I visited a maker of bagging lines that sells to feed mills, seed merchants and fertiliser works. Its customers still stack bags by hand, and it wants a single-column palletizing robot to offer beside its baggers, about 120 a year.

**The work**
- Bags of 10 to 50 kg, filled to at most 700 x 350 x 150 mm. Many are woven and dusty.
- They arrive on the customer's roller conveyor: 60 mm rollers at 100 mm pitch.
- There are two pallets, on opposite sides of the machine and each up to 1,400 x 1,600 mm. The long side faces the machine, with its near edge 600 mm from the machine's centre.
- Stacks reach 1,600 mm from the floor, including a 150 mm pallet.
- 400 bags an hour averaged over a pallet, two shifts, about 1.8 million bags a year.

**The place**
- The machine may be 3,000 mm high. Nothing may swing outside a circle of 2,800 mm radius, where the fence stands.
- It is bolted to a concrete floor in a dusty hall that is sometimes hosed down.
- It must weigh under 1,000 kg, which is what the works' fork trucks can place.
- Supply is 380 V three-phase, 6.5 kW, and air at 0.6 to 0.8 MPa. The control cabinet stands 3 m away and must unplug from the robot.

**Safety**
- Electrical equipment to IEC 60204-1.
- Neither a stop, a power cut nor a burst hose may drop the bag or the arm.

**Money and shop**
The customer wants to build it for about €16,000 without the cabinet. It is a steel fabricator with a machine shop. At this volume it will not pay for casting patterns or moulds, and its deburring tumbler takes nothing longer than 300 mm.

---

**What the pallets ask of the axes**

I put the pallet's near edge at 600 mm and lay 700 x 350 bags both ways. The nearest bag centre is 775 mm out. The farthest is 1,825 mm out and 450 mm aside, a radius of 1,880 mm. The wrist therefore travels from 700 to 1,950 mm. Bags at the pallet's corners lie up to 33° off its middle, so two opposite pallets need ±123°; I give ±150°. The wrist must also turn each bag.

**One column, a lift and a sliding arm**

A gantry over both pallets and the conveyor needs a beam of over 4 m and legs where the fork truck drives. A jointed arm must hold 50 kg at 1,950 mm, about 960 Nm for the bag alone, in its shoulder gear, and it wants cast links. In a column machine the rails carry that moment and the motors only move the load. Plate, tube and bought rails suit the shop and the cost aim.

The column is a 250 x 250 x 8 tube. The loaded arm bends it with roughly 3 kNm, which lowers the gripper by about 0.9 mm at full reach. A 150 mm tube of the same wall would give over 4 mm and leave no room inside for a counterweight.

**Combs that reach between the rollers**

Suction leaks on woven, dusty bags. Two combs can pass between the rollers and carry the bag from below. Their fingers stand at 100 mm pitch and are 22 mm wide in the 40 mm gaps. Each comb is one bent 8 mm S355 plate, since separate bars would add seven joints a side.

The jaws swing 45°, and the fingers are level when shut. A 50 mm cylinder pulls with 990 N at 0.6 MPa on a lever of 100 mm, or 99 Nm. Half a bag at the fingertips asks 245 N x 0.177 m = 43 Nm. A crossed link between the jaw shafts keeps the bag central. A check valve screwed straight into each cylinder's rod end holds the bag if a hose bursts.

**Lifting 1.6 m at 0.6 m/s**

Opening fingers sweep 347 mm below the jaw shafts, so over a 150 mm pallet the shafts must come down to 497 mm. To pass open over a full stack they must rise to 1,936 mm. The travel of 1,600 mm takes them from 468 to 2,068 mm.

A 32 mm ball screw of 20 mm lead would turn at 1,800 rpm, while over 2 m it starts to whirl near 1,100 rpm. A screw thick enough costs more than chain. I use two 12B-1 roller chains over a 17-tooth sprocket, with a counterweight inside the column. Each chain breaks at 29 kN, and the loaded arm weighs about 2.7 kN, so either holds it alone.

Balancing the arm with half a bag takes about 249 kg. In the 90 x 220 section that fits the column, this is 1.6 m of steel; with 1.6 m of travel it outgrows a 2.4 m column. The weight is therefore 670 mm long and 104 kg, and the drive carries the rest.

**What each motor must give**

- **Slew.** 9.55 Nm x 30 x 103/18 x 0.9 gives 1,475 Nm, rated at 1,400. The loaded arm, fully out, has an estimated inertia of 615 kg m², so it reaches 70°/s in about 0.5 s. The reducer sees 245 Nm of its 310. At peak, 455 Nm on the pinion's 36 mm radius makes 12.6 kN, so the pinion has its own pair of taper roller bearings.
- **Lift.** About 169 kg remains unbalanced: 1,660 N x 0.052 m = 86 Nm at the worm wheel. The motor gives 14.3 x 15 x 0.85 = 182 Nm, and the gearbox is rated 230. The 12 Nm brake holds 180 Nm there before friction helps.
- **Reach.** 3.18 x 10 x 0.93 / 0.032 gives 924 N for about 107 kg of slide, gripper and bag. The slew's outward pull takes some 310 N of it. The motor lies level on a right-angle reducer, because with its brake it would not stand under the hood.
- **Wrist.** 1.27 x 50 x 0.9 = 57 Nm. The bag's inertia is 2.6 kg m², and the gripper roughly doubles it. The reducer is hollow, so air and signals pass through its middle.

**Rails, seats and a welded arm**

Size 25 rails serve lift and reach, with one type of block for all eight places. The lift's block rows stand 450 mm apart, which leaves about 3.4 kN on a block at rest and 4.2 kN on the lift's ramps. Slewing at rated torque adds 1,400 Nm / (2 x 0.184 m) = 3.8 kN, so in normal work a block pulls with up to 8 kN.

Welding distorts, so frames are welded first and their rail, ring and drive seats milled afterwards. Dowel holes that join two frames are reamed through both, which saves holding positions between separate weldments.

The arm has two 50 x 100 x 4 tubes with 8 mm webs outside them. Flat ties near both ends make a frame of the tubes against sideways slewing loads. The root welds see every bag, 1.8 million a year, so the webs are bevelled from both sides and welded through. In 5 mm webs these welds would see an estimated 50 MPa range against a limit of 52. Since a break there could drop the arm on someone, EN 1993-1-9 asks for a factor of 1.35, which leaves 52 / 1.35 = 38.5 MPa. With 8 mm webs the section modulus at the root is 185 cm³ instead of 122, and the range falls to 50 x 122 / 185 = 33 MPa.

**Edges and sheet**

Small laser-cut pieces are tumbled. Pieces over 300 mm are brushed or chamfered where a hand or sack meets them. The hood is 270 mm deep, and a U of that depth would strike the press brake's ram, so its far side is a separate sheet, welded on.

**Stopping**

Every servo has a spring-applied brake. One degree past the slew's range, a cam opens a two-channel switch; the drive has nine degrees more before a buffer meets its post. The arm carries an estimated 460 J at full speed, and one buffer takes 500 J. If the drive still pushes, its peak torque adds up to 2,600 x 0.028 / 0.325 = 224 J over the stroke; 684 J is too much, so a larger buffer must be fitted. On a stop the drives ramp down before torque is removed. The jaw valve keeps its state without power.

**Leads and hose**

Two keyed plugs in the base part the robot from its cabinet. Leads rise through the slewing ring and hang free for about 1.2 m in the column, which spreads the slew's twist. Two drag chains take them on to the arm and the slide. Their 80 mm radius is over six times the thickest lead in them, 11 mm. Terminals stand in sealed boxes, and the base drains through its floor.

**Building and servicing it**

The base is anchored and takes the slewing ring. The column is craned on, then the slew drive is swung about a dowel to set its backlash. Counterweight, carriage and head follow, and the chains are pinned to the weight through a hatch in the column's back. The arm is built on a bench and bolted on whole, then the gripper, leads and hood. Two plugged holes in the foot give access to the ring's inner screws.

**Check against the brief**

- Bag size and 50 kg: met. Shut combs leave 390 mm at finger level, so wider bags need other combs.
- Conveyor: roller pitch met, with 9 mm beside each finger. The open fingers need about 720 mm between its side frames, to be measured.
- Pallets: met; 1,880 mm needed, 1,950 available.
- Stack: met; open fingers clear it by about 130 mm.
- 400 bags an hour: to be tested. A cycle with 320 mm strokes and 90° swings works out near 7.5 s of the 9 s allowed, but top layers take longer, so the mean over a full pallet needs a sum first.
- Height: met as drawn, at 2,998 mm over the lift motor. With only 2 mm to spare on welded frames and a concrete floor, the column must be shortened by their tolerances, and the height measured.
- Swing: met at about 2,470 mm, jaws open.
- Floor: eight M20 bonded anchors; their pull in the customer's concrete is not worked out yet.
- Mass: about 850 kg by estimate, to be weighed.
- Supply: 380 V. Motor ratings add up to 6.4 kW and the 24 V supply takes up to 0.24, so together they can pass 6.5 kW even before losses. The draw over a cycle must be worked out and the drives capped to suit, then measured.
- Air: sized at 0.6 MPa, met.
- Bag and arm held at a stop, power cut or burst hose: provided for, to be tested, as is IEC 60204-1.
- Dust and hosing: sealed boxes and wipers, to be tested. The motors' IP class is still to be set.
- Life: met by estimate at the arm's web welds, with a range of 33 MPa against 38.5, and to be tested. Not shown for the beams' fillet welds, rail blocks, chains and gears; their lives are to be worked out.
- Cost: not costed; the parts list must be priced against €16,000 before release. Chain hoist, common rail blocks and laser-cut weldments serve it.

Other trade-offs: a bag drops nearly 60 mm as the fingers open, or about 210 mm where they must open above a bag already laid beside it. That stays open: the customer must say whether his bags stand it, or the combs must change. The arm sways an estimated 1 mm when slewing fully out.

design.py (build123d, millimetres) builds the pieces and their assembly, and ends with product, the parts list, where each made piece names the folder of its shop programs. Its other words: bodies: what moves as one, the first standing still; joins: how the copies of a body hold; joints: a tree, each at 0 in the pose drawn; stops: copies that meet at the end of a range; loops: pins that close a linkage; couples: gears, screws, belts and cables; cables: drawn only; order: each copy with the way it comes from, and how far; show: about six seconds of the product at work; stands: false if it is held, hung or bolted down; mounted: what a wall, door or bench holds; slings: cloth or cord fast to two bodies; carries: the load of its use; yearly: how many are made in a year; spec: the ratings, loads, sizes and flows of such a product; drives: what moves each axis; tools: tool points with their payload; tolerances: datums, sizes and fits that matter, by piece. Part 1 of 5:

FILE: design.py
"""Single-column bag palletizer: slew, lift, reach, wrist and a two-comb gripper."""

import math
from collections import Counter
from functools import cache

from build123d import *


CUT = Mode.SUBTRACT
UP, DOWN, FORE, AFT, LEFT, RIGHT = (0, 0, 1), (0, 0, -1), (1, 0, 0), (-1, 0, 0), (0, 1, 0), (0, -1, 0)
SIDES = (-1, 1)


def polar(radius, angle):
    return radius * math.cos(math.radians(angle)), radius * math.sin(math.radians(angle))


def circle_of(diameter, count, start=0, at=(0, 0)):
    return [(at[0] + x, at[1] + y) for x, y in (polar(diameter / 2, start + 360 * k / count) for k in range(count))]


def corners(x, y, at=(0, 0)):
    return [(at[0] + i * x, at[1] + j * y) for i in SIDES for j in SIDES]


def row(pitch, count):
    return [(k - (count - 1) / 2) * pitch for k in range(count)]


SLEW_POSE, SLEW_MIDDLE, SLEW_SWING = -15, 4, 150
LIFT_DOWN, LIFT_UP = 700, 900
REACH_POSE, REACH_IN, REACH_OUT = 1200, 700, 1950
JAW_OPEN, JAW_SWING = 38, 45

# Screws: pitch, clearance hole, cap head, socket
PITCH = {3: 0.5, 4: 0.7, 5: 0.8, 6: 1, 8: 1.25, 10: 1.5, 12: 1.75, 20: 2.5}
CLEAR = {3: 3.4, 4: 4.5, 5: 5.5, 6: 6.6, 8: 9, 10: 11, 12: 13.5, 20: 22}
CAP_HEAD = {4: 7, 5: 8.5, 6: 10, 8: 13, 10: 16, 12: 18}
SOCKET = {4: 3, 5: 4, 6: 5, 8: 6, 10: 8, 12: 10}
SPANNER = {8: 13, 10: 16, 12: 18, 20: 30}
CORE = {3: 2.5, 4: 3.3, 5: 4.2, 6: 5, 8: 6.8, 10: 8.5, 12: 10.2}
SCREW_DEPTH, STUD_DEPTH = {5: 10, 6: 14, 8: 18, 10: 18, 12: 18}, 12  # blind threads, for screws and for the buffers' studs
SINK_D, SINK_DEPTH = 11, 6.5  # counterbore for an M6 cap screw
BIG_SINK_D, BIG_SINK_DEPTH = 15, 8.5  # and for an M8
FLAT_HEAD_D = 22.4  # head of an ISO 10642 M10
LEAD_IN, KEYWAY_R = 0.5, 0.5
EDGE_BREAK, BRUSH_BREAK = 0.5, 0.3  # cut edges that a hand or a sack meets: chamfered on heavy plate, brushed on thin plate and sheet
# Spigots are h7 in seats of H7. A dowel is m6: it is pressed into a hole that is reamed this much under, and slides in H7 in the other piece.
# Where two dowels join two pieces, their holes are drilled and reamed through both, screwed together at a trial fit; the pieces are marked and stay a pair
DOWEL_PRESS = 0.02
KEYS = {14: (5, 2.3), 19: (6, 2.8), 20: (6, 2.8), 22: (6, 2.8), 28: (8, 3.3), 32: (10, 3.3)}  # DIN 6885: width, depth in the hub

# Base
FLOOR_SIDE, FLOOR_T = 700, 15
BOX_SIDE, WALL_T = 564, 8
TOP_SIDE, TOP_T, BASE_H = 580, 20, 255
WALL_H = BASE_H - TOP_T - FLOOR_T
WALL_HOLE_D, WALL_HOLE_Z = 64, 130
ANCHORS = corners(316, 200) + corners(200, 316)  # 164 apart at the least
HATCH, COVER, COVER_T = (240, 170), (284, 200), 2
COVER_SCREWS = corners(132, 60)
RIB_W, RIB_OFFSET, RIB_SNIPE = 100, 150, 15
CABLE_WAY_D, DRAINS = 100, circle_of(340, 4, 45)
FLOOR_DRAIN_D, WEEP = 12, (24, 8)  # water leaves the base through the floor and under the service wall
# Each lead's diameter, and where it rises through the cable way
RISERS = {"slew power": (12, -20, 18), "slew encoder": (7, -10, 27), "lift power": (13, -4, -25), "lift encoder": (7, -20, -14),
          "reach power": (11, -7, -11), "reach encoder": (7, 5, -11), "wrist power": (9, -7, 1), "wrist encoder": (7, 5, -1),
          "trunk": (8, 5, 9), "air": (8, -7, 12), "lift low": (4, 4, 19), "lift high": (4, 11, 18), "column earth": (4, -22, 0), "arm earth": (4, -3, 21)}
BASE_LEADS = {"home": (4, 10, -33), "over-travel": (5, 19, -29), "dump": (4, 0, -36), "pressure": (4, 27, -22)}  # in the terminal box's grip
GRIP_T = 8
HEAD_EARTH, ARM_EARTH_X = (-50, 28), 165
POST_ANGLE, POST_R, POST_DEPTH, POST_W, POST_H, POST_GAP = -41, 319, 50, 30, 105, 30
SWITCH_PLATE_R, SWITCH_PLATE_T, HOME_Z, HOME_H = 304, 12, 295, 4  # it ties the two posts into one stop

# In the base, facing the hatch
PANEL_Y, PANEL_T, PANEL_W, PANEL_H = -80, 6, 260, 160
CASE_WALL, CASE_R, CASE_LUG = 3, 6, 12  # both sealed boxes
TERMINAL_BOX, TERMINAL_X, TERMINAL_Z = (140, 110, 197), -48, 100
TERMINAL_SCREWS, BASE_EARTH = corners(48, 32), (-22, 34)  # in the box's back
EARTH_BAR, EARTH_WAYS, EARTH_BAR_SCREWS = (96, 10, 12), row(9, 8), [(x, 0) for x in row(84, 2)]  # across the middle of the box's back
SOCKETS = {"Power": (50, 58, 5), "Signal": (32, 40, 75)}  # thread in the wall, coupling thread, y
SOCKET_X, SOCKET_Z, SOCKET_IN, SOCKET_OUT, PLUG_L = TERMINAL_X + TERMINAL_BOX[0] / 2, 88, 16, 22, 56
AIR_UNITS = {"Pressure switch": (34, 20), "Dump valve": (62, 36), "Filter regulator": (100, 40)}  # x, width
AIR_Z, AIR_DEPTH, AIR_H, AIR_TOP = 130, 40, 42, 55

# Slewing ring and foot
RING_D, RACE_D, RING_SEAT, BALL_D, BALLS = 570, 494, 2, 20, 48
INNER_D, INNER_H = RACE_D - 0.4, 60
INNER_Z, OUTER_Z, RING_TOP = BASE_H - RING_SEAT, 263, 325
RACE_Z, SEAT_BORE, SEAT_PLAY = 286, 400, 0.1
INNER_BOLTS = circle_of(454, 20, 9)
FOOT_BOLTS = circle_of(528, 20)
FOOT_T = 20
FOOT_Z = RING_TOP - RING_SEAT
FOOT_TOP = FOOT_Z + FOOT_T
ACCESS_D, ACCESS_HOLES = 24, [polar(227, a) for a in (68, 120)]  # between them they pass over every screw of the inner ring
TEETH_NIPPLE = polar(205, 95)  # over the ring's teeth

# Slew stop: 1 degree past each end of the range a cam opens the over-travel switch. The drive has 9 more to stop in, and only then a buffer meets its post, squarely
SLEW_TRIP, SLEW_STRIKE = SLEW_SWING + 1, SLEW_SWING + 10
EAR_ANGLE, EAR_SPLAY, EAR_Z = POST_ANGLE + 180 - SLEW_MIDDLE, 180 - SLEW_STRIKE, FOOT_T / 2
EAR_T, EAR_W, EAR_ROOT, EAR_FLARE, EAR_SEAT = 25, 40, 210, 280, 58
EAR_RELIEF_D, HEEL_X = 582, 294  # the ring's face is milled out to this circle, and the heel begins beyond it
SLEW_BUFFER_D, SLEW_BUFFER_L, SLEW_BUFFER_FOOT, SLEW_BUFFER_TIP, SLEW_BUFFER_R = 80, 50, 56, 38, 325
SLEW_STUD, SLEW_STUD_DEPTH = 12, 15
CAM_T, CAM_R, CAM_W, CAM_RISE, CAM_TAB_R, CAM_SCREW_RS = 6, 290, 13, 6, 245, (254, 270)
CAM_END, CAM_CREST, CAM_RAMP, CAM_TAB, CAM_SET = EAR_SPLAY - 6, 180 - SLEW_TRIP - 1, 2, (32, 40), 1.8  # degrees from the ear; the cam can be set 1.8 either way
ROLLER_D, ROLLER_PRESS = 10, 4  # the contacts open at half of it
SLEW_SWITCH_ZS = (HOME_Z, FOOT_TOP + CAM_T / 2)

# Slew drive: the pinion runs in two taper roller bearings 32010; its plate swings about a dowel to set the backlash
SLEW_MODULE, RING_TEETH, SLEW_TEETH, SLEW_FACE, SLEW_RATIO = 4, 103, 18, 40, 30
SLEW_TIP_D, SLEW_THINNING, RING_THINNING = 79.5, 0.1, 0.04  # 0.14 of backlash
SLEW_DRIVE_ANGLE = 180
SLEW_DRIVE = polar(SLEW_MODULE * (RING_TEETH - SLEW_TEETH) / 2, SLEW_DRIVE_ANGLE)
SLEW_PLATE, SLEW_PLATE_R, SLEW_PLATE_T, SLEW_PLATE_SCREWS, SLEW_PIVOT, SLEW_WINDOW = (112, 170), 20, 15, corners(36, 74), (0, 74), 94
SLEW_SEAT, SLEW_SEAT_ROOM = 2, 2  # the plate's seat is milled so deep after welding, and so much wider all round; it stays clear of the column's and the lugs' welds
SLEW_SEAT_Z = FOOT_TOP - SLEW_SEAT
HOUSING_D, HOUSING_H, HOUSING_BORE, HOUSING_Z = 120, 90, 72, SLEW_SEAT_Z + SLEW_PLATE_T
TAPER_BORE, TAPER_D, TAPER_W, TAPER_SEAT = 50, 80, 20, 50.02  # the lower cone's seat is m6
PINION_Z, PINION_L, PINION_NECK_D, TAPER_ZS = 276, 162, 58, (75, 129)
PINION_THREAD, PINION_BORE_DEPTH, KEYWAY_L, KEYWAY_RELIEF_D, PINION_NUT_H = 16, 66, 58, 12, 11
HOUSING_SHOULDERS = (PINION_Z + TAPER_ZS[0] + TAPER_W - HOUSING_Z, PINION_Z + TAPER_ZS[1] - HOUSING_Z)
HOUSING_NIPPLE = (-HOUSING_D / 2, 0, sum(HOUSING_SHOULDERS) / 2)

# Column
COLUMN, COLUMN_WALL, COLUMN_R, COLUMN_X = 250, 8, 16, 25
FACE_X, BACK_X = COLUMN_X + COLUMN / 2, COLUMN_X - COLUMN / 2
COLUMN_TOP, FLANGE_T = 2745, 12
FLANGE_L, FLANGE_W = 270, 314
FACE_HOLES = [(y, 390 + 80 * k) for y in (-40, 40) for k in range(29)]
GUSSET_R, GUSSET_T = 75, 12
LUG_L, LUG_H, LUG_R, LUG_HOLE_D, LUG_HOLE = 125, 155, 45, 56, (45, 62)
GROMMET_D = 45
SLEW_EXIT, ARM_EXIT = (70, 980), (-58, 1680)  # cable holes: y, z in the back; x, z in the far side
COLUMN_HATCH, COLUMN_HATCH_R, COLUMN_HATCH_Z = (130, 400), 15, 1950  # in the back, to reach the counterweight's anchors and guides
COLUMN_COVER, COLUMN_COVER_SCREWS = (172, 440), [(s * 76, z) for s in SIDES for z in row(190, 3)]
HANGER_Z, HANGER_T, HANGER_HALF, HANGER_LEG = 1500, 4, 50, 60  # the shelf that the leads hang from
HANGER_X, HANGER_WAY_D = -30, 80  # its grip stands back from the counterweight's way
HANGER_SCREWS = [(s * 40, HANGER_Z - 25) for s in SIDES]

# Size 25 profile rails, blocks and the pads under them
RAIL_W, RAIL_H, RAIL_PITCH, RAIL_SINK = 23, 22, 60, 9
BLOCK_L, BLOCK_W, BLOCK_H, BLOCK_SCREWS = 84, 48, 36, corners(17.5, 17.5)
BLOCK_THREAD = 6  # the low block HGL25CA is tapped M6 x 6, and its screws end short of the thread's floor
PAD_W, PAD_T, PAD_STOCK, SHOULDER_W = 30, 10, 12, 5
LIFT_RAIL_Y, LIFT_RAIL_L, LIFT_RAIL_Z = 92, 2380, 1545
LIFT_RAIL_HOLES = row(RAIL_PITCH, 40)

# Head
HEAD_Z, HEAD_T, HEAD_X, HEAD_W = COLUMN_TOP + FLANGE_T, 15, (-110, 248), (-157, 165)
HEAD_TOP = HEAD_Z + HEAD_T
HEAD_BOLT_Y = 141
HEAD_BOLTS = [(x, s * HEAD_BOLT_Y) for x in (-60, 117) for s in SIDES]
HEAD_DOWELS = [(COLUMN_X, s * HEAD_BOLT_Y) for s in SIDES]
SHAFT_X, SHAFT_H, WORM_DROP, WORM_RATIO = 154, 86, 75, 15  # size 75 worm gearbox
SHAFT_Z = HEAD_TOP + SHAFT_H
GEARBOX_Y, GEARBOX_W, GEARBOX_L, GEARBOX_H, GEARBOX_NECK = 100, 120, 172, 214, 140
GEARBOX_FEET, GEARBOX_FOOT_T = corners(60, 45), 12
CHAIN_PITCH, SPROCKET_TEETH, SPROCKET_HUB, CHAIN_Y = 19.05, 17, (-26, 35), 17  # two ISO 606 12B-1 chains
SPROCKET_R = CHAIN_PITCH / 2 / math.sin(math.pi / SPROCKET_TEETH)
CHAIN_SLOT, ANCHOR_DEPTH = (132, 60), 32
CHEEK_R, CHEEK_T, CHEEK_Y = 63, 20, -31
CHEEK_SCREWS = (16, 40)  # ahead of the column, where a key reaches them
GUARD_T, GUARD_W, GUARD_SCREWS = 2, 89, (20, 70)
BEARING_BORE, BEARING_D, BEARING_W = 25, 52, 15  # 6205
BEARING_RELIEF_D, BEARING_RELIEF, BEARING_SEAT = 42, 1.5, BEARING_BORE + 0.01  # the shaft's seat is m5
SHAFT_D, COLLAR_D = 28, 36
SHAFT_KEYS = ((sum(SPROCKET_HUB) / 2, 56), (GEARBOX_Y, 80))  # middle and length
HEAD_EXIT = (-50, -50)
BUFFER_D, BUFFER_L = 30, 40
HEAD_BUFFERS = [(202, s * 100) for s in SIDES]
STRIKE_Z = HEAD_Z - BUFFER_L
# The arm's lower stop. Its buffers give 50, and the guides' screws are then still 5 under the head plate
WEIGHT_BUFFER_D, WEIGHT_BUFFER_L, WEIGHT_BUFFER_STUD, WEIGHT_BUFFERS = 50, 80, 12, [(104, s * 78) for s in SIDES]

# Counterweight
WEIGHT, WEIGHT_X, ANCHOR_X = (90, 220, 670), 90, 102
WEIGHT_TOP = HEAD_Z - WEIGHT_BUFFER_L - LIFT_DOWN
ROD_D, ROD_HOLE_D, ROD_X, ROD_Y = 20, 20.5, 25, 88
ROD_L = HEAD_TOP - 2 - FOOT_TOP
GUIDE_L, GUIDE_W, GUIDE_T, GUIDE_SCREWS = 63, 44, 20, [(32, y) for y in row(22, 2)]
GUIDE_BORE = 25
GLIDE_D, GLIDE_T, GLIDE_STUD, GLIDE_Y, GLIDE_END = 24, 4, 9, 85, 40  # they stand 3 from the column's walls, so the weight can sway no further

# Carriage and bellows
CARRIAGE_X, CARRIAGE_T, CARRIAGE_Z = FACE_X + PAD_T + BLOCK_H, 20, 1262
CARRIAGE_W, CARRIAGE_NECK, CARRIAGE_TOP = 260, 244, STRIKE_Z - LIFT_UP
BLOCK_ROWS, CARRIAGE_CORNER = (1310, 1760), 3
CARRIAGE_SINK = 7.5  # depth of the counterbores for the blocks' screws
LAND_T, LAND = 3, (BLOCK_W / 2 - LIFT_RAIL_Y, LIFT_RAIL_Y - BLOCK_W / 2 - 1)  # left between the milled seats; one pair of blocks lies against it
SPINE_W, SPINE_H, SPINE_Y = 25, 38, 48  # two ribs on the carriage's back
TENSION_WINDOW, TENSION_BRIDGE = (60, 40), 25  # for the nuts of the chain tensioners
ROOT_X, ROOT_T, ROOT_TOP = CARRIAGE_X + CARRIAGE_T, 18, 1540
ROOT_BOLTS = [(s * y, z) for s in SIDES for y, z in ((21, 1295), (76, 1440), (76, 1510), (110, 1510))]
ROOT_DOWELS = [(0, 1345), (0, 1455)]
BELLOWS_X, BELLOWS_DEPTH, BELLOWS_W, PLEATS, BELLOWS_Z = 221, 24, 240, 48, 1630
SHELF_T, SHELF_LEG = 2, 32
SHELF_SCREWS = [(s * 100, BELLOWS_Z + 20) for s in SIDES]
FRAME_T, FRAME_L, FRAME_SCREW_YS = 3, 280, (130, 12)
BRACKET_T, BRACKET_Y, BRACKET_Z, BRACKET_H, BRACKET_SCREWS = 5, 142, 1375, 60, (-15, 15)
LIFT_SWITCH_XS, DOG, SWITCH_GAP = (100, 124), (100, 14, 8), 2.5  # each switch is screwed to this gap and locked
LIFT_AHEAD, REACH_AHEAD = 40, 25  # a limit switch trips so far before its buffer is met, which its drive needs to stop from full speed

# Arm
ARM_W, ROOT_W, HOOD_T, HOOD_BEND = 312, 306, 1.5, 2
HOOD_CORNER = 0.4  # the gap between the nose and the near side
HOOD_Z, HOOD_TOP, HOOD_X, NOSE_X, NOSE_SLOPE, NOSE_LIP = 1275, 1545, ROOT_X + 1, 2050, 120, 1370
HOOD_SCREWS = [(515 + 290 * k, 1308) for k in range(6)]
HOOD_ROOT_SCREWS = [(252, 1292), (302, 1292)]
HOOD_PADS = HOOD_SCREWS + HOOD_ROOT_SCREWS
HOOD_GAP, HOOD_PAD_D = 3, 24  # the hood stands clear of the welded frame, on pads
INSIDE_Y = ARM_W / 2 - HOOD_T
FRAME_Y = INSIDE_Y - HOOD_GAP
WEB_T, WEB_Z, WEB_END = 8, 1280, 1100  # in 5 mm the root's welds would see too wide a stress range
WEB_BEVEL = 3.5  # the edge at the root is bevelled at 45 degrees from both sides, to be welded through
BEAM_W, BEAM_H, BEAM_WALL, BEAM_R = 50, 100, 4, 8
BEAM_X, BEAM_Y = ROOT_X + ROOT_T, FRAME_Y - WEB_T - BEAM_W / 2
NOSE_T = 10
BEAM_END = NOSE_X - HOOD_T - HOOD_GAP / 2 - NOSE_T
SEAT_Z = HOOD_Z + BLOCK_H
BEAM_Z = SEAT_Z + PAD_T
BEAM_TOP, BEAM_IN = BEAM_Z + BEAM_H, BEAM_Y - BEAM_W / 2
REACH_RAIL_Y, REACH_RAIL_L, REACH_RAIL_X = 116.5, 1620, 1210
REACH_RAIL_HOLES = row(RAIL_PITCH, 27)
CABLE_WINDOW, CABLE_WINDOW_AT = (170, 50), (345, 1462)
# Flat ties between the beams, beyond both ends of the slide's way, make a stiff frame of them in plan; the wrist's swivel runs into the notch of those at the nose
BATTEN_T, BATTEN_ZS = 8, (BEAM_Z + 12, BEAM_TOP - 20)
ROOT_TIE_X, ROOT_TIE_L, NOSE_TIE_L, NOSE_NOTCH = 250, 100, 80, (46, 64)

# Slide and its rack
SLIDE_T, SLIDE_X, SLIDE_W = 15, (-280, 70), 292
SLIDE_BLOCKS = [(x, s * REACH_RAIL_Y) for x in (-215, 10) for s in SIDES]
REACH_MODULE, REACH_TEETH, REACH_FACE, REACH_RATIO = 2, 32, 24, 10
REACH_DRIVE = (-215, -29.5)
RACK_Y, RACK_W, RACK_TEETH, RACK_BEHIND = REACH_DRIVE[1] - REACH_MODULE * REACH_TEETH / 2, 30, 212, 86
RACK_PITCH = math.pi * REACH_MODULE
RACK_X = REACH_POSE + REACH_DRIVE[0] + (RACK_TEETH / 2 - RACK_BEHIND) * RACK_PITCH
RACK_HOLES, RACK_DOWELS, RACK_HOLE_Y, RACK_PAD_W = row(125, 11), (-560, 560), -20, 60
POST_D, POST_L, STOOL_T = 16, 42, 10
STOOL_POSTS, STOOL = corners(52, 22, (0, 9)), (128, 82)
STOOL_Z = HOOD_Z + POST_L
BAR_W, BAR_H, BAR_Y, BAR_SCREWS = 20, 30, 74, (-245, -160, 15)
BAR_X = (SLIDE_X[0], BEAM_END - BUFFER_L - REACH_OUT)
BUFFER_Z, STOP_LUG_T = 1292, 20
STOP_LUG_X = REACH_IN + BAR_X[0] - BUFFER_L - STOP_LUG_T
MAST_T, MAST_X, MAST_Y, MAST_W, MAST_FOOT = 4, -180, 17, 120, 43
MAST_SCREWS = corners(45, 8, (MAST_X, MAST_Y + 26))
REACH_SWITCH_X, REACH_SWITCH_Y, REACH_SWITCH_ZS = -132, -56, (1345, 1380)
SWITCH_BRACKET_W, SWITCH_BRACKET_H, SWITCH_BRACKET_FOOT = 32, 120, 34
SWITCH_BRACKET_SCREWS = [(REACH_SWITCH_X + x, REACH_SWITCH_Y + 22) for x in row(16, 2)]
BOARD, BOARD_T, BOARD_Z, BOARD_HOLES, BOARD_SEAT = (90, 56), 1.6, 1502, corners(40, 23), 8
JUNCTION_BOX, JUNCTION_SCREWS, GLAND_Z = (115, 65, 37), [(x, 0) for x in row(100, 2)], 22
# Each gland's thread, its place on the junction box and the way it points
GLANDS = {"trunk": (16, (-JUNCTION_BOX[0] / 2, 12, GLAND_Z), AFT), "gripper": (12, (-JUNCTION_BOX[0] / 2, -13, GLAND_Z), AFT),
          "reach in": (12, (20, -JUNCTION_BOX[1] / 2, GLAND_Z), RIGHT), "reach out": (12, (39, -JUNCTION_BOX[1] / 2, GLAND_Z), RIGHT)}
WRIST_RATIO, WRIST_OFFSET, WRIST_SPIGOT, WRIST_H, WRIST_DROP = 50, -75, 104, 100, 29
WRIST_SCREWS = [(x, s * 45) for x in (-100, 45) for s in SIDES]
TOOL_PILOT, TOOL_BORE, TOOL_CIRCLE, TOOL_DOWEL_ANGLE = 50, 36, 80, 30  # tool flange as ISO 9409-1-80-6-M8
TOOL_BOLTS, TOOL_DOWEL = circle_of(TOOL_CIRCLE, 6), polar(TOOL_CIRCLE / 2, TOOL_DOWEL_ANGLE)
# The pilot centres the gripper, and a diamond pin only clocks it: with its lands square to the radius, it takes up 0.07 either way in their distance
DIAMOND_D, DIAMOND_LAND, DIAMOND_W, DIAMOND_L, DIAMOND_NOSE = 7.97, 1.6, 6, 8, 2
DIAMOND_SHANK, DIAMOND_COLLAR, DIAMOND_SINK = 7, (10, 2), 2.2  # its collar lies captive in a counterbore under the flange
WRIST_CASE_H, WRIST_RIM = 45, 46  # the case's top, and that of the hollow output
SWIVEL_D, SWIVEL_H, SWIVEL_FLANGE, SWIVEL_STUB, SWIVEL_DOG = 50, 75, 4, 25, (6, 4)
SWIVEL_SCREWS, SWIVEL_PORTS = [(x, 0) for x in row(62, 2)], {"air": (4, 6), "gripper": (-4, -6)}

# Drag chains: at each end of the travel a straight link is left before the end bracket
LINK_W, LINK_H, LINK_WALL, LINK_BAR, LINK_PITCH, CLIP_T, CLIP_L = 50, 34, 5, 3, 30, 8, 40
DIVIDER_T, DIVIDER_LANE = 2, -11.5  # a shelf parts power from signals, and an upright parts both from the thin leads
# Each lead's lane across a chain, and its layer, outward in the bend
LANES = {"reach power": (14, 7), "wrist power": (3.5, 7), "air": (-6, 7), "reach encoder": (14, -7), "wrist encoder": (3.5, -7), "trunk": (-6, -7),
         "lift low": (-16, -4.5), "lift high": (-16, -9.5), "arm earth": (-16, 7)}
CHAIN_R = 80  # no lead rolls tighter than 7.5 of its diameters
HANG_X, HANG_Y, HANG_Z, HANG_FIXED, HANG_MOVING = -23, 180, 980, 540, 420
HANG_SCREWS = [(HANG_X - CHAIN_R + 31, HANG_Z + HANG_FIXED - z) for z in (10, 30)]
TRAY_T, TRAY_W, TRAY_H, TRAY_X, TRAY_Z = 2, 58, 30, (1162, 1900), 1330  # the lying chain's trough, on the inner side of a beam
LOOP_X, LOOP_Y, LOOP_FIXED, LOOP_MOVING, LOOP_FOOT_T = 1460, BEAM_IN - TRAY_W / 2, 300, 420, 4
LOOP_Z = TRAY_Z + LINK_H / 2 + CHAIN_R
LOOP_SCREWS = [(LOOP_X - LOOP_FIXED + CLIP_L / 2, LOOP_Y + y) for y in row(24, 2)]
CLIP_SCREWS = (-15, 15)

# A clamp holds every lead at both ends of both chains, and two more along the beam
CLAMP_L, CLAMP_W, CLAMP_SCREWS = 16, 56, row(48, 2)
TONGUE_T, TONGUE_L, TONGUE_CLAMP = 5, 26, 14  # each chain's fixed foot runs on as a tongue under its clamp
CARRIAGE_CLAMP_X, CARRIAGE_TAB_W = 132, 30
BEAM_CLAMP_XS, BEAM_CLAMP_Y, CLAMP_PAD = (560, 860), 112, (24, 60, 8)
MAST_CLAMP, MAST_TAB_H = (-298, 30), 36

# Gripper
MOUNT, MOUNT_T, MOUNT_TOP = (280, 200), 10, HOOD_Z - WRIST_DROP
SPAR, SPAR_R, SPAR_L, SPAR_X = 40, 2, 556, 120
SPAR_TOP = MOUNT_TOP - MOUNT_T
MOUNT_BOLTS = corners(SPAR_X, 45)
STRAP_W, STRAP_T = 104, 5
HINGE_Y, PILLOW_H, PILLOW_FOOT, PILLOW_BOLT, PILLOW_RING = 220, 28, 10, 40, 24  # KP004 pillow block
HINGE_Z = SPAR_TOP - SPAR - PILLOW_H
JOURNAL_D, JAW_SHAFT_D, JAW_FLAT, JAW_SHAFT_L, JAW_SCREWS = 20, 32, 11, 270, row(50, 4)
JAW_BODY = 2 * SPAR_X - PILLOW_RING
COMB_T, COMB_BEND, KNEE, KNEE_ANGLE, FINGER_L = 8, 18, 295, 83, 156
FINGERS, FINGER_W, FINGER_ROOTS = row(100, 7), 22, (26, 46, 26, 26, 26, 46, 26)
NECK_W, NECK_TOP, BAR_FROM, BAR_TO, WINDOW_D, WINDOW_AT = 196, 18, 136, 170, 96, 88
EYE_T, EYE_R, PIN_D, BUSH_D, FORK_W, FORK_SLOT = 10, 14, 12, 14, 26, 12.4
CYLINDER_X, JAW_EYE_AT, JAW_EYE_H, REAR_PIN_Y = 70, 100, 26, 45
VALVE_Y, VALVE_H, VALVE_SCREWS = 80, 28, (-28, 28)
VALVE_PORTS, VALVE_COIL = row(14, 3), 65
DISTRIBUTOR, DISTRIBUTOR_Y, DISTRIBUTOR_PORTS, DISTRIBUTOR_SCREWS = (124, 30, 22), -84, row(14, 7), row(112, 2)

# A crossed link between two cranks keeps the jaws in step; it stands about square to both
CRANK_R, CRANK_T, CRANK_HUB_D, CRANK_X, CROSS_PIN_D, SHIM_T, TIE_W = 45, 15, 36, -162, 6, 1, 20
CRANK_LEAN = math.degrees(math.asin(CRANK_R / HINGE_Y * math.cos(math.radians(JAW_SWING / 4)) ** 2))
CRANK_ANGLES = [CRANK_LEAN + s * (90 + JAW_SWING / 2) for s in SIDES]
CRANK_PINS = [(s * HINGE_Y + polar(CRANK_R, a)[0], HINGE_Z + polar(CRANK_R, a)[1]) for s, a in zip(SIDES, CRANK_ANGLES)]
TIE_L = math.dist(*CRANK_PINS)


def rod_pin(angle):
    """y and z of the right jaw's cylinder pin, with the comb so many degrees out from plumb."""
    out, down = polar(1, angle - 90), polar(1, angle)
    return -(HINGE_Y + JAW_EYE_AT * out[0] + (JAW_FLAT - JAW_EYE_H) * down[0]), HINGE_Z + JAW_EYE_AT * out[1] + (JAW_FLAT - JAW_EYE_H) * down[1]


REAR_PIN, ROD_PIN = (REAR_PIN_Y, HINGE_Z), rod_pin(JAW_OPEN)
PIN_SPAN = math.dist(REAR_PIN, ROD_PIN)
STROKE = PIN_SPAN - math.dist(REAR_PIN, rod_pin(JAW_OPEN - JAW_SWING))
CYLINDER_PORTS, REEDS = (36, 164), ((56, 82), (122, 148))
PORT_D, PORT_PITCH, PORT_FACE, PORT_DEPTH = 13.2, 1.337, 30, 8  # G1/4

# AC servos: frame, spigot, its height, bolt circle, screw, shaft, its length, body, brake and encoder lengths
SLEW_MOTOR = dict(frame=130, spigot=110, step=5, circle=145, screw=8, shaft=22, out=55, body=150, brake=50, encoder=35)
LIFT_MOTOR = SLEW_MOTOR | dict(body=195)
REACH_MOTOR = dict(frame=80, spigot=70, step=3, circle=90, screw=6, shaft=19, out=35, body=94, brake=33, encoder=26)
WRIST_MOTOR = dict(frame=60, spigot=50, step=3, circle=70, screw=5, shaft=14, out=30, body=76, brake=34, encoder=26)
MOTOR_FLANGE = 10

# Reducers: body, length, spigot, its height, bolt circle, screw, its thread's depth, shaft, its length, its length to the shoulder, key, end screw
SLEW_REDUCER = dict(d=115, length=165, spigot=TAPER_D, step=4, circle=100, screw=10, thread=20, shaft=32, out=66, seat=59, key=50, end=12, motor=SLEW_MOTOR)
REACH_REDUCER = dict(d=80, length=140, spigot=60, step=3, circle=70, screw=6, thread=10, shaft=20, out=40, seat=36, key=28, end=6, motor=REACH_MOTOR)
REACH_INPUT = (-75, 0, 100)  # the reach motor lies at right angles to the output, toward the column
REACH_HUB_D, HUB_FILLET = 34, 1
SLEW_SCREWS = circle_of(SLEW_REDUCER["circle"], 4, 45)
STOOL_SCREWS = circle_of(REACH_REDUCER["circle"], 4, 45)
WASHER_D, WASHER_T, SMALL_WASHER_D, SMALL_WASHER_T = 42, 5, 28, 3


# ---------------------------------------------------------------- features

def disc(d, z0, z1, at=((0, 0),), mode=Mode.ADD):
    with Locations(*[(x, y, (z0 + z1) / 2) for x, y in at]):
        Cylinder(d / 2, abs(z1 - z0), mode=mode)


def slab(x0, x1, y0, y1, z0, z1, mode=Mode.ADD):
    with Locations(((x0 + x1) / 2, (y0 + y1) / 2, (z0 + z1) / 2)):
        Box(abs(x1 - x0), abs(y1 - y0), abs(z1 - z0), mode=mode)


def facing(at, way, x=None):
    """A place whose z points that way."""
    return Plane(at, x or (LEFT if abs(way[0]) > 0.9 else FORE), way).location


def peg(d, at, way, length, mode=Mode.ADD):
    with Locations(facing(at, way)):
        Cylinder(d / 2, length, align=(Align.CENTER, Align.CENTER, Align.MIN), mode=mode)


def through(d, points):
    with Locations(*points):
        Hole(d / 2)


def led_in(d, points, z, way=UP):
    """Chamfers the mouths of fitting holes, in the face at z that looks that way."""
    with Locations(*[facing((x, y, z), way) for x, y in points]):
        Cone(d / 2, d / 2 + LEAD_IN, LEAD_IN, align=(Align.CENTER, Align.CENTER, Align.MAX), mode=CUT)


def break_edges(*heights, openings=False):
    """Chamfers the outline of a plate's faces at those heights, and with openings, those that it has so far."""
    flats = [faces().filter_by(Plane.XY).filter_by_position(Axis.Z, z - 0.01, z + 0.01)[0] for z in heights]
    chamfer([edge for face in flats for edge in (face if openings else face.outer_wire()).edges()], EDGE_BREAK)


def brush_edges(t):
    """Breaks the cut edges on both faces of a sheet of thickness t, but for those of screw holes and bend reliefs."""
    skins = faces().filter_by(lambda face: all(abs(edge.length - t) > 0.001 for edge in face.edges()))
    rims = Counter(edge for face in skins for edge in face.edges())
    small = lambda edge: edge.length < (math.pi * CLEAR[10] if edge.is_closed else 6)
    chamfer([edge for edge, count in rims.items() if count == 1 and not small(edge)], BRUSH_BREAK)


def spigot(d, tip, root):
    """A pilot or a shaft's end that points down, with its lead-in."""
    turned((0, tip), (d / 2 - LEAD_IN, tip), (d / 2, tip + LEAD_IN), (d / 2, root), (0, root))


def sunk(points, z, depth):
    """Counterbored holes for M6 cap screws, from the face at z."""
    with Locations(*[(x, y, z) for x, y in points]):
        CounterBoreHole(CLEAR[6] / 2, SINK_D / 2, depth)


def core_depth(size, depth):
    return depth + 3 * PITCH[size]


def blind_thread(size, depth, mouths, way):
    """Tapped holes that open that way, each with its core hole and drill point."""
    core, deep = CORE[size] / 2, core_depth(size, depth)
    with BuildSketch(Plane.XZ, mode=Mode.PRIVATE) as half:
        Polygon((0, 0), (0, -deep - core * math.tan(math.radians(31))), (core, -deep), (core, -depth), (size / 2, -depth), (size / 2, 0), align=None)
    hole = revolve(half.sketch, Axis.Z, mode=Mode.PRIVATE)
    with Locations(*[facing(at, way) for at in mouths]):
        add(hole, mode=CUT)


def turned(*outline, mode=Mode.ADD, plane=Plane.XZ):
    """Revolves an outline of (radius, height) about the plane's upright."""
    with BuildSketch(plane, mode=Mode.PRIVATE) as half:
        Polygon(*outline, align=None)
    revolve(half.sketch, Axis(plane.origin, plane.y_dir), mode=mode)


def folded(plane, line, t, r):
    """The section of a sheet of thickness t, bent with inside radius r along its middle line."""
    with BuildSketch(plane, mode=Mode.PRIVATE) as section:
        with BuildLine():
            FilletPolyline(*line, radius=r + t / 2)
        trace(line_width=t)
    return section.sketch


def keyed_bore(d, z0, z1):
    width, depth = KEYS[d]
    disc(d, z0, z1, mode=CUT)
    with BuildSketch(Plane.XY.offset(z0), mode=Mode.PRIVATE) as keyway:
        RectangleRounded(d / 2 + depth, width, KEYWAY_R, align=(Align.MIN, Align.CENTER))
    extrude(keyway.sketch, z1 - z0, mode=CUT)


def key_on(d, z0, z1):
    width, depth = KEYS[d]
    slab(0, d / 2 + depth - 0.4, -width / 2, width / 2, z0, z1)


def involute(module, teeth, root, tip, backlash, start=0, rounded=False):
    """The outline of a 20 degree spur gear with a tooth at the start angle."""
    pitch = module * teeth / 2
    base = pitch * math.cos(math.radians(20))
    unwound = lambda r: math.degrees(math.tan(a := math.acos(min(base / r, 1))) - a)
    half = lambda r: math.degrees((math.pi * module / 2 - backlash) / 2 / pitch) + unwound(pitch) - unwound(r)
    low = max(base, root)
    radii = [low + (tip - low) * (k / 4) ** 1.5 for k in range(5)]
    with BuildSketch(mode=Mode.PRIVATE) as gear:
        with BuildLine():
            for a in (start + 360 * k / teeth for k in range(teeth)):
                for s in SIDES:
                    Spline(*[polar(r, a + s * half(r)) for r in radii])
                    if low > root:
                        Line(polar(root, a + s * half(low)), polar(low, a + s * half(low)))
                ThreePointArc(polar(tip, a - half(tip)), polar(tip, a), polar(tip, a + half(tip)))
                ThreePointArc(polar(root, a + half(low)), polar(root, a + 180 / teeth), polar(root, a + 360 / teeth - half(low)))
        make_face()
        if rounded:
            fillet(gear.vertices().filter_by(lambda v: abs(math.hypot(v.X, v.Y) - root) < 0.001), min(0.48 * module, 0.9 * (low - root)))
    return gear.sketch


# ---------------------------------------------------------------- base

def make_floor_plate():
    with BuildPart() as plate:
        with BuildSketch():
            RectangleRounded(FLOOR_SIDE, FLOOR_SIDE, 20)
        extrude(amount=FLOOR_T)
        break_edges(FLOOR_T)
        through(CLEAR[20], ANCHORS)
        through(FLOOR_DRAIN_D, DRAINS)
    return plate.part


def wall_blank():
    """Four walls stand like a pinwheel, each against the side of the next."""
    with BuildSketch(mode=Mode.PRIVATE) as blank:
        with Locations((-WALL_T / 2, 0)):
            Rectangle(BOX_SIDE - WALL_T, WALL_H)
    return blank.sketch


def make_base_wall():
    with BuildPart() as wall:
        extrude(wall_blank(), WALL_T)
        through(WALL_HOLE_D, [(0, WALL_HOLE_Z - FLOOR_T - WALL_H / 2)])
        brush_edges(WALL_T)
    return wall.part


def make_service_wall():
    with BuildPart() as wall:
        extrude(wall_blank(), WALL_T)
        with BuildSketch():
            RectangleRounded(*HATCH, 15)
            with Locations((0, -WALL_H / 2)):
                RectangleRounded(WEEP[0], 2 * WEEP[1], 4)
        extrude(amount=WALL_T, mode=CUT)
        through(5, COVER_SCREWS)
        brush_edges(WALL_T)
    return wall.part


def make_service_cover():
    with BuildPart() as cover:
        with BuildSketch():
            RectangleRounded(*COVER, 10)
        extrude(amount=COVER_T)
        through(CLEAR[5], COVER_SCREWS)
    return cover.part


def make_base_rib():
    with BuildPart() as rib:
        with BuildSketch() as outline:
            Rectangle(RIB_W, WALL_H, align=(Align.MAX, Align.CENTER))
            chamfer(outline.vertices().group_by(Axis.X)[-1], RIB_SNIPE)
        extrude(amount=WALL_T)
    return rib.part


def make_base_top():
    with BuildPart() as top:
        with BuildSketch():
            RectangleRounded(TOP_SIDE, TOP_SIDE, 6)
            Circle(CABLE_WAY_D / 2, mode=CUT)
        extrude(amount=TOP_T)
        break_edges(0, TOP_T)
        with BuildSketch(Plane.XY.offset(TOP_T)):  # seat of the inner ring
            Circle((INNER_D + SEAT_PLAY) / 2)
            Circle(SEAT_BORE / 2, mode=CUT)
        extrude(amount=-RING_SEAT, mode=CUT)
        chamfer(top.edges().filter_by(GeomType.CIRCLE).group_by(Axis.Z)[-1].sort_by(SortBy.RADIUS)[-1], LEAD_IN)
        through(12, INNER_BOLTS)
        through(CLEAR[6], DRAINS)
    return top.part


def make_stop_post():
    with BuildPart() as post:
        with BuildSketch():
            Rectangle(POST_DEPTH, POST_W)
        extrude(amount=POST_H)
    return post.part


SWITCH_PLATE_HOLES = [(0, z - BASE_H) for z in SLEW_SWITCH_ZS]


def make_switch_plate():
    with BuildPart() as plate:
        with BuildSketch():
            Rectangle(POST_GAP, POST_H, align=(Align.CENTER, Align.MIN))
        extrude(amount=SWITCH_PLATE_T)
        through(12, SWITCH_PLATE_HOLES)  # M12 x 1
    return plate.part


def air_screws(width):
    return [(s * (width / 2 - 5), s * (AIR_H / 2 - 6)) for s in SIDES]


def on_panel(points):
    """From the terminal box's back, whose y points down."""
    return [(TERMINAL_X + x, TERMINAL_Z - y) for x, y in points]


AIR_SCREWS = [(x + u, AIR_Z + v) for x, width in AIR_UNITS.values() for u, v in air_screws(width)]


def make_plug_panel():
    with BuildPart() as panel:
        with BuildSketch():
            with Locations((0, FLOOR_T)):
                Rectangle(PANEL_W, PANEL_H, align=(Align.CENTER, Align.MIN))
        extrude(amount=PANEL_T)
        through(6, on_panel(TERMINAL_SCREWS))
        through(5, on_panel([BASE_EARTH]))
        through(4, AIR_SCREWS + on_panel(EARTH_BAR_SCREWS))
    return panel.part


# ---------------------------------------------------------------- column

def ear_seat(s, along=0):
    """A point on the ear's face for one of its buffers, with the ear along x."""
    return Vector(SLEW_BUFFER_R + along, -s * (POST_GAP / 2 + POST_W + SLEW_BUFFER_L)).rotate(Axis.Z, s * EAR_SPLAY)


def ear_outline():
    waist, tip = (ear_seat(1, s * EAR_SEAT / 2) for s in SIDES)
    with BuildSketch(mode=Mode.PRIVATE) as ear:
        Polygon((EAR_ROOT, 0), (tip.X, 0), (tip.X, tip.Y), (waist.X, waist.Y), (EAR_FLARE, EAR_W / 2), (EAR_ROOT, EAR_W / 2), align=None)
        mirror(about=Plane.XZ)
    return ear.sketch


def slew_seat():
    with BuildSketch(mode=Mode.PRIVATE) as seat:
        RectangleRounded(*[side + 2 * SLEW_SEAT_ROOM for side in SLEW_PLATE], SLEW_PLATE_R + SLEW_SEAT_ROOM)
    return seat.sketch


def on_foot(points):
    return [(SLEW_DRIVE[0] + x, SLEW_DRIVE[1] + y) for x, y in points]


EAR_MOUTHS = [(tuple(ear_seat(s).rotate(Axis.Z, EAR_ANGLE) + Vector(0, 0, EAR_Z)), (*polar(s, EAR_ANGLE + s * EAR_SPLAY + 90), 0)) for s in SIDES]
RODS = [(ROD_X, s * ROD_Y) for s in SIDES]
CAM_SCREWS = [polar(r, EAR_ANGLE + s * sum(CAM_TAB) / 2) for s in SIDES for r in CAM_SCREW_RS]


def make_foot():
    with BuildPart() as foot:
        with BuildSketch():
            Circle(RING_D / 2)
            add(ear_outline(), rotation=EAR_ANGLE)
        extrude(amount=FOOT_T)
        break_edges(FOOT_T)
        disc(EAR_RELIEF_D, 0, RING_SEAT, mode=CUT)
        spigot(RACE_D - SEAT_PLAY, 0, RING_SEAT)  # pilot in the outer ring
        with BuildSketch():
            with Locations(SLEW_DRIVE):
                RectangleRounded(SLEW_WINDOW, SLEW_WINDOW, 8)
        extrude(amount=FOOT_T, mode=CUT)
        with BuildSketch(Plane.XY.offset(FOOT_T)):
            with Locations(SLEW_DRIVE):
                add(slew_seat())
        extrude(amount=-SLEW_SEAT, mode=CUT)
        through(CABLE_WAY_D, [(0, 0)])
        through(CLEAR[12], FOOT_BOLTS)
        through(CLEAR[8], RODS)
        through(ACCESS_D, ACCESS_HOLES)
        through(6, [TEETH_NIPPLE, *CAM_SCREWS])
        through(10, on_foot(SLEW_PLATE_SCREWS))
        through(10 - DOWEL_PRESS, on_foot([SLEW_PIVOT]))
        led_in(10 - DOWEL_PRESS, on_foot([SLEW_PIVOT]), FOOT_T - SLEW_SEAT)
        for at, way in EAR_MOUTHS:
            blind_thread(10, SLEW_STUD_DEPTH, [at], way)
    return foot.part


def make_stop_ear():
    """It doubles the foot's ear."""
    with BuildPart() as ear:
        extrude(ear_outline(), EAR_T, dir=UP)
    return ear.part


def make_stop_heel():
    """It lies under the foot's ear, so that the three plates give each buffer's whole base a seat."""
    with BuildPart() as heel:
        with BuildSketch():
            add(ear_outline())
            Rectangle(2 * HEEL_X, RING_D, mode=CUT)
        extrude(amount=EAR_T)
    return heel.part


def make_slew_cam():
    """It lies about the slew axis, with the ear along x. Its nose keeps the switch pressed to the end of the buffer's stroke."""
    low, middle = CAM_R - CAM_RISE, sum(CAM_TAB) / 2
    with BuildPart() as cam:
        with BuildSketch() as outline:
            with BuildLine():
                nose = CenterArc((0, 0), CAM_R, CAM_END, CAM_CREST - CAM_END)
                back = CenterArc((0, 0), CAM_R - CAM_W, CAM_END, CAM_TAB[0] - CAM_END)
                Line(nose @ 0, back @ 0)
                Polyline(nose @ 1, polar(low, CAM_CREST + CAM_RAMP), polar(low, CAM_TAB[1]), polar(CAM_TAB_R, CAM_TAB[1]), polar(CAM_TAB_R, CAM_TAB[0]), back @ 1)
            make_face()
            fillet(outline.vertices().sort_by_distance(back @ 1)[0], 8)
            for r in CAM_SCREW_RS:
                with BuildLine(mode=Mode.PRIVATE) as way:
                    CenterArc((0, 0), r, middle - CAM_SET, 2 * CAM_SET)
                SlotArc(way.wire(), CLEAR[6], mode=CUT)
        extrude(amount=CAM_T, dir=UP)
    return cam.part


HATCH_SCREWS = [(y, COLUMN_HATCH_Z + z) for y, z in COLUMN_COVER_SCREWS]


def make_column():
    with BuildPart() as column:
        with BuildSketch():
            RectangleRounded(COLUMN, COLUMN, COLUMN_R)
            RectangleRounded(COLUMN - 2 * COLUMN_WALL, COLUMN - 2 * COLUMN_WALL, COLUMN_R - COLUMN_WALL, mode=CUT)
        extrude(amount=COLUMN_TOP - FOOT_TOP)
        with BuildSketch(Plane.YZ.offset(COLUMN / 2)):  # M8, to prop the arm, or with long screws the counterweight, at any height
            with Locations(*[(y, z - FOOT_TOP) for y, z in FACE_HOLES]):
                Circle(4)
        extrude(amount=-COLUMN_WALL, mode=CUT)
        chamfer(column.faces().sort_by(Axis.X)[-1].edges().filter_by(GeomType.CIRCLE), LEAD_IN)
        with BuildSketch(Plane.YZ.offset(-COLUMN / 2)):
            with Locations((0, COLUMN_HATCH_Z - FOOT_TOP)):
                RectangleRounded(*COLUMN_HATCH, COLUMN_HATCH_R)
            for d, points in ((GROMMET_D, [SLEW_EXIT]), (5, HATCH_SCREWS), (CLEAR[6], HANGER_SCREWS)):
                with Locations(*[(y, z - FOOT_TOP) for y, z in points]):
                    Circle(d / 2)
        extrude(amount=COLUMN_WALL, mode=CUT)
        for d, (x, z) in [(GROMMET_D, ARM_EXIT), *[(5, at) for at in HANG_SCREWS]]:
            peg(d, (x - COLUMN_X, COLUMN / 2, z - FOOT_TOP), RIGHT, COLUMN_WALL, CUT)
    return column.part


def make_column_cover():
    with BuildPart() as cover:
        with BuildSketch():
            RectangleRounded(*COLUMN_COVER, 10)
        extrude(amount=COVER_T)
        through(CLEAR[5], COLUMN_COVER_SCREWS)
        brush_edges(COVER_T)
    return cover.part


HANGER_MOUTHS = [(BACK_X + COLUMN_WALL, y, z - HANGER_Z) for y, z in HANGER_SCREWS]


def make_cable_shelf():
    half, back = HANGER_T / 2, BACK_X + COLUMN_WALL
    with BuildPart() as shelf:
        extrude(folded(Plane.XZ, [(back + half, -HANGER_LEG), (back + half, -half), (HANGER_X + HANGER_HALF, -half)], HANGER_T, HANGER_T), HANGER_HALF, both=True)
        through(HANGER_WAY_D, [(HANGER_X, 0)])
        for at in HANGER_MOUTHS:
            peg(6, at, FORE, HANGER_T, CUT)
    return shelf.part


def make_gusset():
    with BuildPart() as gusset:
        with BuildSketch():
            Circle(GUSSET_R)
            Rectangle(GUSSET_R, GUSSET_R, align=Align.MIN, mode=Mode.INTERSECT)
        extrude(amount=GUSSET_T)
    return gusset.part

def make_rear_lug():
    with BuildPart() as lug:
        with BuildSketch() as outline:
            Rectangle(LUG_L, LUG_H, align=Align.MIN)
            fillet(outline.vertices().group_by(Axis.X)[-1].sort_by(Axis.Y)[-1], LUG_R)
        extrude(amount=GUSSET_T)
        through(LUG_HOLE_D, [LUG_HOLE])
    return lug.part


def on_flange(points):
    return [(x - COLUMN_X, y) for x, y in points]


def make_top_flange():
    with BuildPart() as flange:
        with BuildSketch():
            RectangleRounded(FLANGE_L, FLANGE_W, 12)
            RectangleRounded(COLUMN - 2 * COLUMN_WALL, COLUMN - 2 * COLUMN_WALL, COLUMN_R - COLUMN_WALL, mode=CUT)
        extrude(amount=FLANGE_T)
        break_edges(0, FLANGE_T)
        through(CLEAR[12], on_flange(HEAD_BOLTS))
        through(8 - DOWEL_PRESS, on_flange(HEAD_DOWELS))
        led_in(8 - DOWEL_PRESS, on_flange(HEAD_DOWELS), FLANGE_T)
    return flange.part


PAD_EDGE = RAIL_W / 2 + SHOULDER_W


def rail_pad(length, width, holes):
    """A flat, welded on and then milled: the rail lies on it against the shoulder."""
    with BuildSketch(Plane.YZ, mode=Mode.PRIVATE) as section:
        Polygon((PAD_EDGE - width, 0), (PAD_EDGE, 0), (PAD_EDGE, PAD_STOCK), (RAIL_W / 2, PAD_STOCK), (RAIL_W / 2, PAD_T), (PAD_EDGE - width, PAD_T), align=None)
    extrude(section.sketch, length / 2, both=True)
    through(6, [(x, 0) for x in holes])


def make_lift_pad():
    with BuildPart() as pad:
        rail_pad(LIFT_RAIL_L, PAD_W, LIFT_RAIL_HOLES)
    return pad.part


def make_limit_dog():
    with BuildPart() as dog:
        with BuildSketch():
            RectangleRounded(DOG[0], DOG[1], 2)
        extrude(amount=DOG[2])
    return dog.part


def hub_fillet(d):
    fillet(edges().filter_by(GeomType.CIRCLE).filter_by(lambda e: abs(e.radius - d / 2) < 0.001).sort_by(Axis.Z)[0], HUB_FILLET)


def make_slew_pinion():
    """A pinion shaft, whose hollow end takes the reducer's output; an M50 x 1.5 nut sets its bearings."""
    bore = SLEW_REDUCER["shaft"]
    with BuildPart() as gear:
        extrude(involute(SLEW_MODULE, SLEW_TEETH, SLEW_MODULE * (SLEW_TEETH / 2 - 1.25), SLEW_TIP_D / 2, SLEW_THINNING, rounded=True), SLEW_FACE)
        disc(PINION_NECK_D, SLEW_FACE, TAPER_ZS[0])
        hub_fillet(PINION_NECK_D)
        disc(TAPER_SEAT, TAPER_ZS[0], TAPER_ZS[0] + TAPER_W)
        hub_fillet(TAPER_SEAT)
        disc(TAPER_BORE, TAPER_ZS[0] + TAPER_W, PINION_L)
        chamfer(gear.edges().sort_by(Axis.Z)[-1], LEAD_IN)
        disc(bore, PINION_L - PINION_BORE_DEPTH, PINION_L, mode=CUT)
        keyed_bore(bore, PINION_L - KEYWAY_L, PINION_L)
        peg(KEYWAY_RELIEF_D, (bore / 4, 0, PINION_L - KEYWAY_L), FORE, TAPER_BORE, CUT)  # the keyway runs out into it
        led_in(bore, [(0, 0)], PINION_L)
    return gear.part


def make_pinion_housing():
    """The lower bearing stands out of it as its pilot in the plate, and the upper seat takes the reducer's spigot too."""
    seat, bore, (low, high) = TAPER_D / 2, HOUSING_BORE / 2, HOUSING_SHOULDERS
    with BuildPart() as housing:
        turned((seat + LEAD_IN, 0), (HOUSING_D / 2, 0), (HOUSING_D / 2, HOUSING_H), (seat + LEAD_IN, HOUSING_H), (seat, HOUSING_H - LEAD_IN),
               (seat, high), (bore, high), (bore, low), (seat, low), (seat, LEAD_IN))
        break_edges(0, HOUSING_H)
        through(CLEAR[SLEW_REDUCER["screw"]], SLEW_SCREWS)
        peg(6, HOUSING_NIPPLE, FORE, HOUSING_D / 2, CUT)
    return housing.part


def make_slew_plate():
    with BuildPart() as plate:
        with BuildSketch():
            RectangleRounded(*SLEW_PLATE, SLEW_PLATE_R)
        extrude(amount=SLEW_PLATE_T)
        through(TAPER_D, [(0, 0)])
        led_in(TAPER_D, [(0, 0)], SLEW_PLATE_T)
        through(10, [SLEW_PIVOT])
        led_in(10, [SLEW_PIVOT], 0, DOWN)
        through(CLEAR[SLEW_REDUCER["screw"]], SLEW_SCREWS)
        through(CLEAR[12], SLEW_PLATE_SCREWS)  # wide for their M10 screws, so that it can swing
    return plate.part


def end_washer(d, t, screw):
    with BuildSketch(mode=Mode.PRIVATE) as ring:
        Circle(d / 2)
        Circle(CLEAR[screw] / 2, mode=CUT)
    extrude(ring.sketch, t)


def make_end_washer():
    with BuildPart() as washer:
        end_washer(WASHER_D, WASHER_T, 12)
    return washer.part


# ---------------------------------------------------------------- head and counterweight

GEARBOX_BOLTS = [(SHAFT_X + x, GEARBOX_Y + y) for x, y in GEARBOX_FEET]
HEAD_NUTS, HEAD_SCREW = HEAD_BOLTS[:-1], HEAD_BOLTS[-1]  # the last lies under the gearbox, and goes into a thread
CHEEK_FEET = [(SHAFT_X + x, CHEEK_Y - CHEEK_T / 2) for x in CHEEK_SCREWS]
CHEEK_MOUTHS = [(-x, -SHAFT_H, CHEEK_T / 2) for x in CHEEK_SCREWS]
FRAME_SCREWS = [(BELLOWS_X + BELLOWS_DEPTH / 2, s * y) for y in FRAME_SCREW_YS for s in SIDES]


def make_head_plate():
    with BuildPart() as plate:
        with BuildSketch():
            with Locations((sum(HEAD_X) / 2, sum(HEAD_W) / 2)):
                RectangleRounded(HEAD_X[1] - HEAD_X[0], HEAD_W[1] - HEAD_W[0], 8)
            with Locations((SHAFT_X, 0)):
                RectangleRounded(*CHAIN_SLOT, 8, mode=CUT)
        extrude(amount=HEAD_T)
        break_edges(0, HEAD_T, openings=True)
        through(GROMMET_D, [HEAD_EXIT])
        for d, points in ((ROD_HOLE_D, RODS), (8, HEAD_DOWELS)):
            through(d, points)
            led_in(d, points, 0, DOWN)
        led_in(ROD_HOLE_D, RODS, HEAD_T)
        through(CLEAR[12], HEAD_NUTS)
        through(12, [HEAD_SCREW])
        with Locations(*[facing((x, y, 0), DOWN) for x, y in GEARBOX_BOLTS]):
            CounterSinkHole(CLEAR[10] / 2, FLAT_HEAD_D / 2, counter_sink_angle=90)
        through(CLEAR[8], CHEEK_FEET)
        through(8, HEAD_BUFFERS)
        through(10, WEIGHT_BUFFERS)
        through(5, [*FRAME_SCREWS, HEAD_EARTH])
    return plate.part


def make_bearing_cheek():
    with BuildPart() as cheek:
        with BuildSketch():
            Circle(CHEEK_R)
            Rectangle(2 * CHEEK_R, SHAFT_H, align=(Align.CENTER, Align.MAX))
        extrude(amount=CHEEK_T)
        turned((0, CHEEK_T), (0, CHEEK_T - BEARING_W - BEARING_RELIEF), (BEARING_RELIEF_D / 2, CHEEK_T - BEARING_W - BEARING_RELIEF), (BEARING_RELIEF_D / 2, CHEEK_T - BEARING_W),
               (BEARING_D / 2, CHEEK_T - BEARING_W), (BEARING_D / 2, CHEEK_T - LEAD_IN), (BEARING_D / 2 + LEAD_IN, CHEEK_T), mode=CUT)  # seat of the 6205
        blind_thread(8, SCREW_DEPTH[8], CHEEK_MOUTHS, RIGHT)
        for s in SIDES:
            blind_thread(5, SCREW_DEPTH[5], [(s * CHEEK_R, h - SHAFT_H, CHEEK_T / 2) for h in GUARD_SCREWS], (s, 0, 0))
    return cheek.part


def make_sprocket_guard():
    with BuildPart() as guard:
        with BuildSketch():
            for r, mode in ((CHEEK_R + GUARD_T, Mode.ADD), (CHEEK_R, CUT)):
                Circle(r, mode=mode)
                Rectangle(2 * r, SHAFT_H - 1, align=(Align.CENTER, Align.MAX), mode=mode)
        extrude(amount=GUARD_W)
        for h in GUARD_SCREWS:
            peg(CLEAR[5], (-CHEEK_R - GUARD_T, h - SHAFT_H, CHEEK_T / 2), FORE, 2 * (CHEEK_R + GUARD_T), CUT)
    return guard.part


SHAFT_STEPS = [(BEARING_SEAT, CHEEK_Y - BEARING_W), (SHAFT_D, SPROCKET_HUB[0] + 0.5), (COLLAR_D, SPROCKET_HUB[1]), (SHAFT_D, GEARBOX_Y - GEARBOX_W / 2)]
SHAFT_END, KEY_H, KEYSEAT = GEARBOX_Y + GEARBOX_W / 2 - 0.5, 7, 4


def make_sprocket_shaft():
    with BuildPart() as shaft:
        for (d, z0), z1 in zip(SHAFT_STEPS, [z for _, z in SHAFT_STEPS[1:]] + [SHAFT_END]):
            disc(d, z0, z1)
        rims = shaft.edges().filter_by(GeomType.CIRCLE).group_by(Axis.Z)
        chamfer([rims[0][0], rims[1].sort_by(SortBy.RADIUS)[-1], rims[-1][0]], LEAD_IN)
        with BuildSketch(Plane.YZ.offset(SHAFT_D / 2)):  # DIN 6885 keyseats
            for z, length in SHAFT_KEYS:
                with Locations((0, z)):
                    SlotOverall(length, KEYS[SHAFT_D][0], rotation=90)
        extrude(amount=-KEYSEAT, mode=CUT)
        blind_thread(12, SCREW_DEPTH[12], [(0, 0, SHAFT_END)], UP)
    return shaft.part


SPACER_D, SPACER_BORE, SPACER_L = 33, 25.2, SPROCKET_HUB[0] - CHEEK_Y


def make_shaft_spacer():
    with BuildPart() as spacer:
        with BuildSketch():
            Circle(SPACER_D / 2)
            Circle(SPACER_BORE / 2, mode=CUT)
        extrude(amount=SPACER_L)
    return spacer.part


GUIDE_HOLES = [(ROD_X + x - WEIGHT_X, s * ROD_Y + y) for s in SIDES for x, y in GUIDE_SCREWS]
ANCHOR_HOLES = [(ANCHOR_X - WEIGHT_X, s * CHAIN_Y) for s in SIDES]
GLIDE_PLACES = {RIGHT: [(0, -WEIGHT[1] / 2)], LEFT: [(0, WEIGHT[1] / 2)], FORE: [(WEIGHT[0] / 2, s * GLIDE_Y) for s in SIDES]}
GLIDE_MOUTHS = {way: [(x, y, z) for x, y in points for z in (-GLIDE_END, GLIDE_END - WEIGHT[2])] for way, points in GLIDE_PLACES.items()}


def make_counterweight():
    with BuildPart() as weight:
        with BuildSketch():
            Rectangle(WEIGHT[0], WEIGHT[1])
        extrude(amount=-WEIGHT[2])
        blind_thread(10, ANCHOR_DEPTH, [(x, y, 0) for x, y in ANCHOR_HOLES], UP)
        blind_thread(8, SCREW_DEPTH[8], [(x, y, 0) for x, y in GUIDE_HOLES], UP)
        blind_thread(8, SCREW_DEPTH[8], [(x, y, -WEIGHT[2]) for x, y in GUIDE_HOLES], DOWN)
        for way, mouths in GLIDE_MOUTHS.items():
            blind_thread(8, STUD_DEPTH, mouths, way)
    return weight.part


def make_weight_guide():
    with BuildPart() as guide:
        with BuildSketch():
            with Locations((GUIDE_L / 2 - ROD_D, 0)):
                Rectangle(GUIDE_L, GUIDE_W)
        extrude(amount=GUIDE_T)
        through(GUIDE_BORE, [(0, 0)])
        led_in(GUIDE_BORE, [(0, 0)], GUIDE_T)
        through(CLEAR[8], GUIDE_SCREWS)
    return guide.part


def make_guide_rod():
    with BuildPart() as rod:
        with BuildSketch():
            Circle(ROD_D / 2)
        extrude(amount=ROD_L)
        blind_thread(8, SCREW_DEPTH[8], [(0, 0, 0)], DOWN)
    return rod.part


# ---------------------------------------------------------------- carriage and arm

def on_carriage(points):
    return [(y, z - CARRIAGE_Z) for y, z in points]
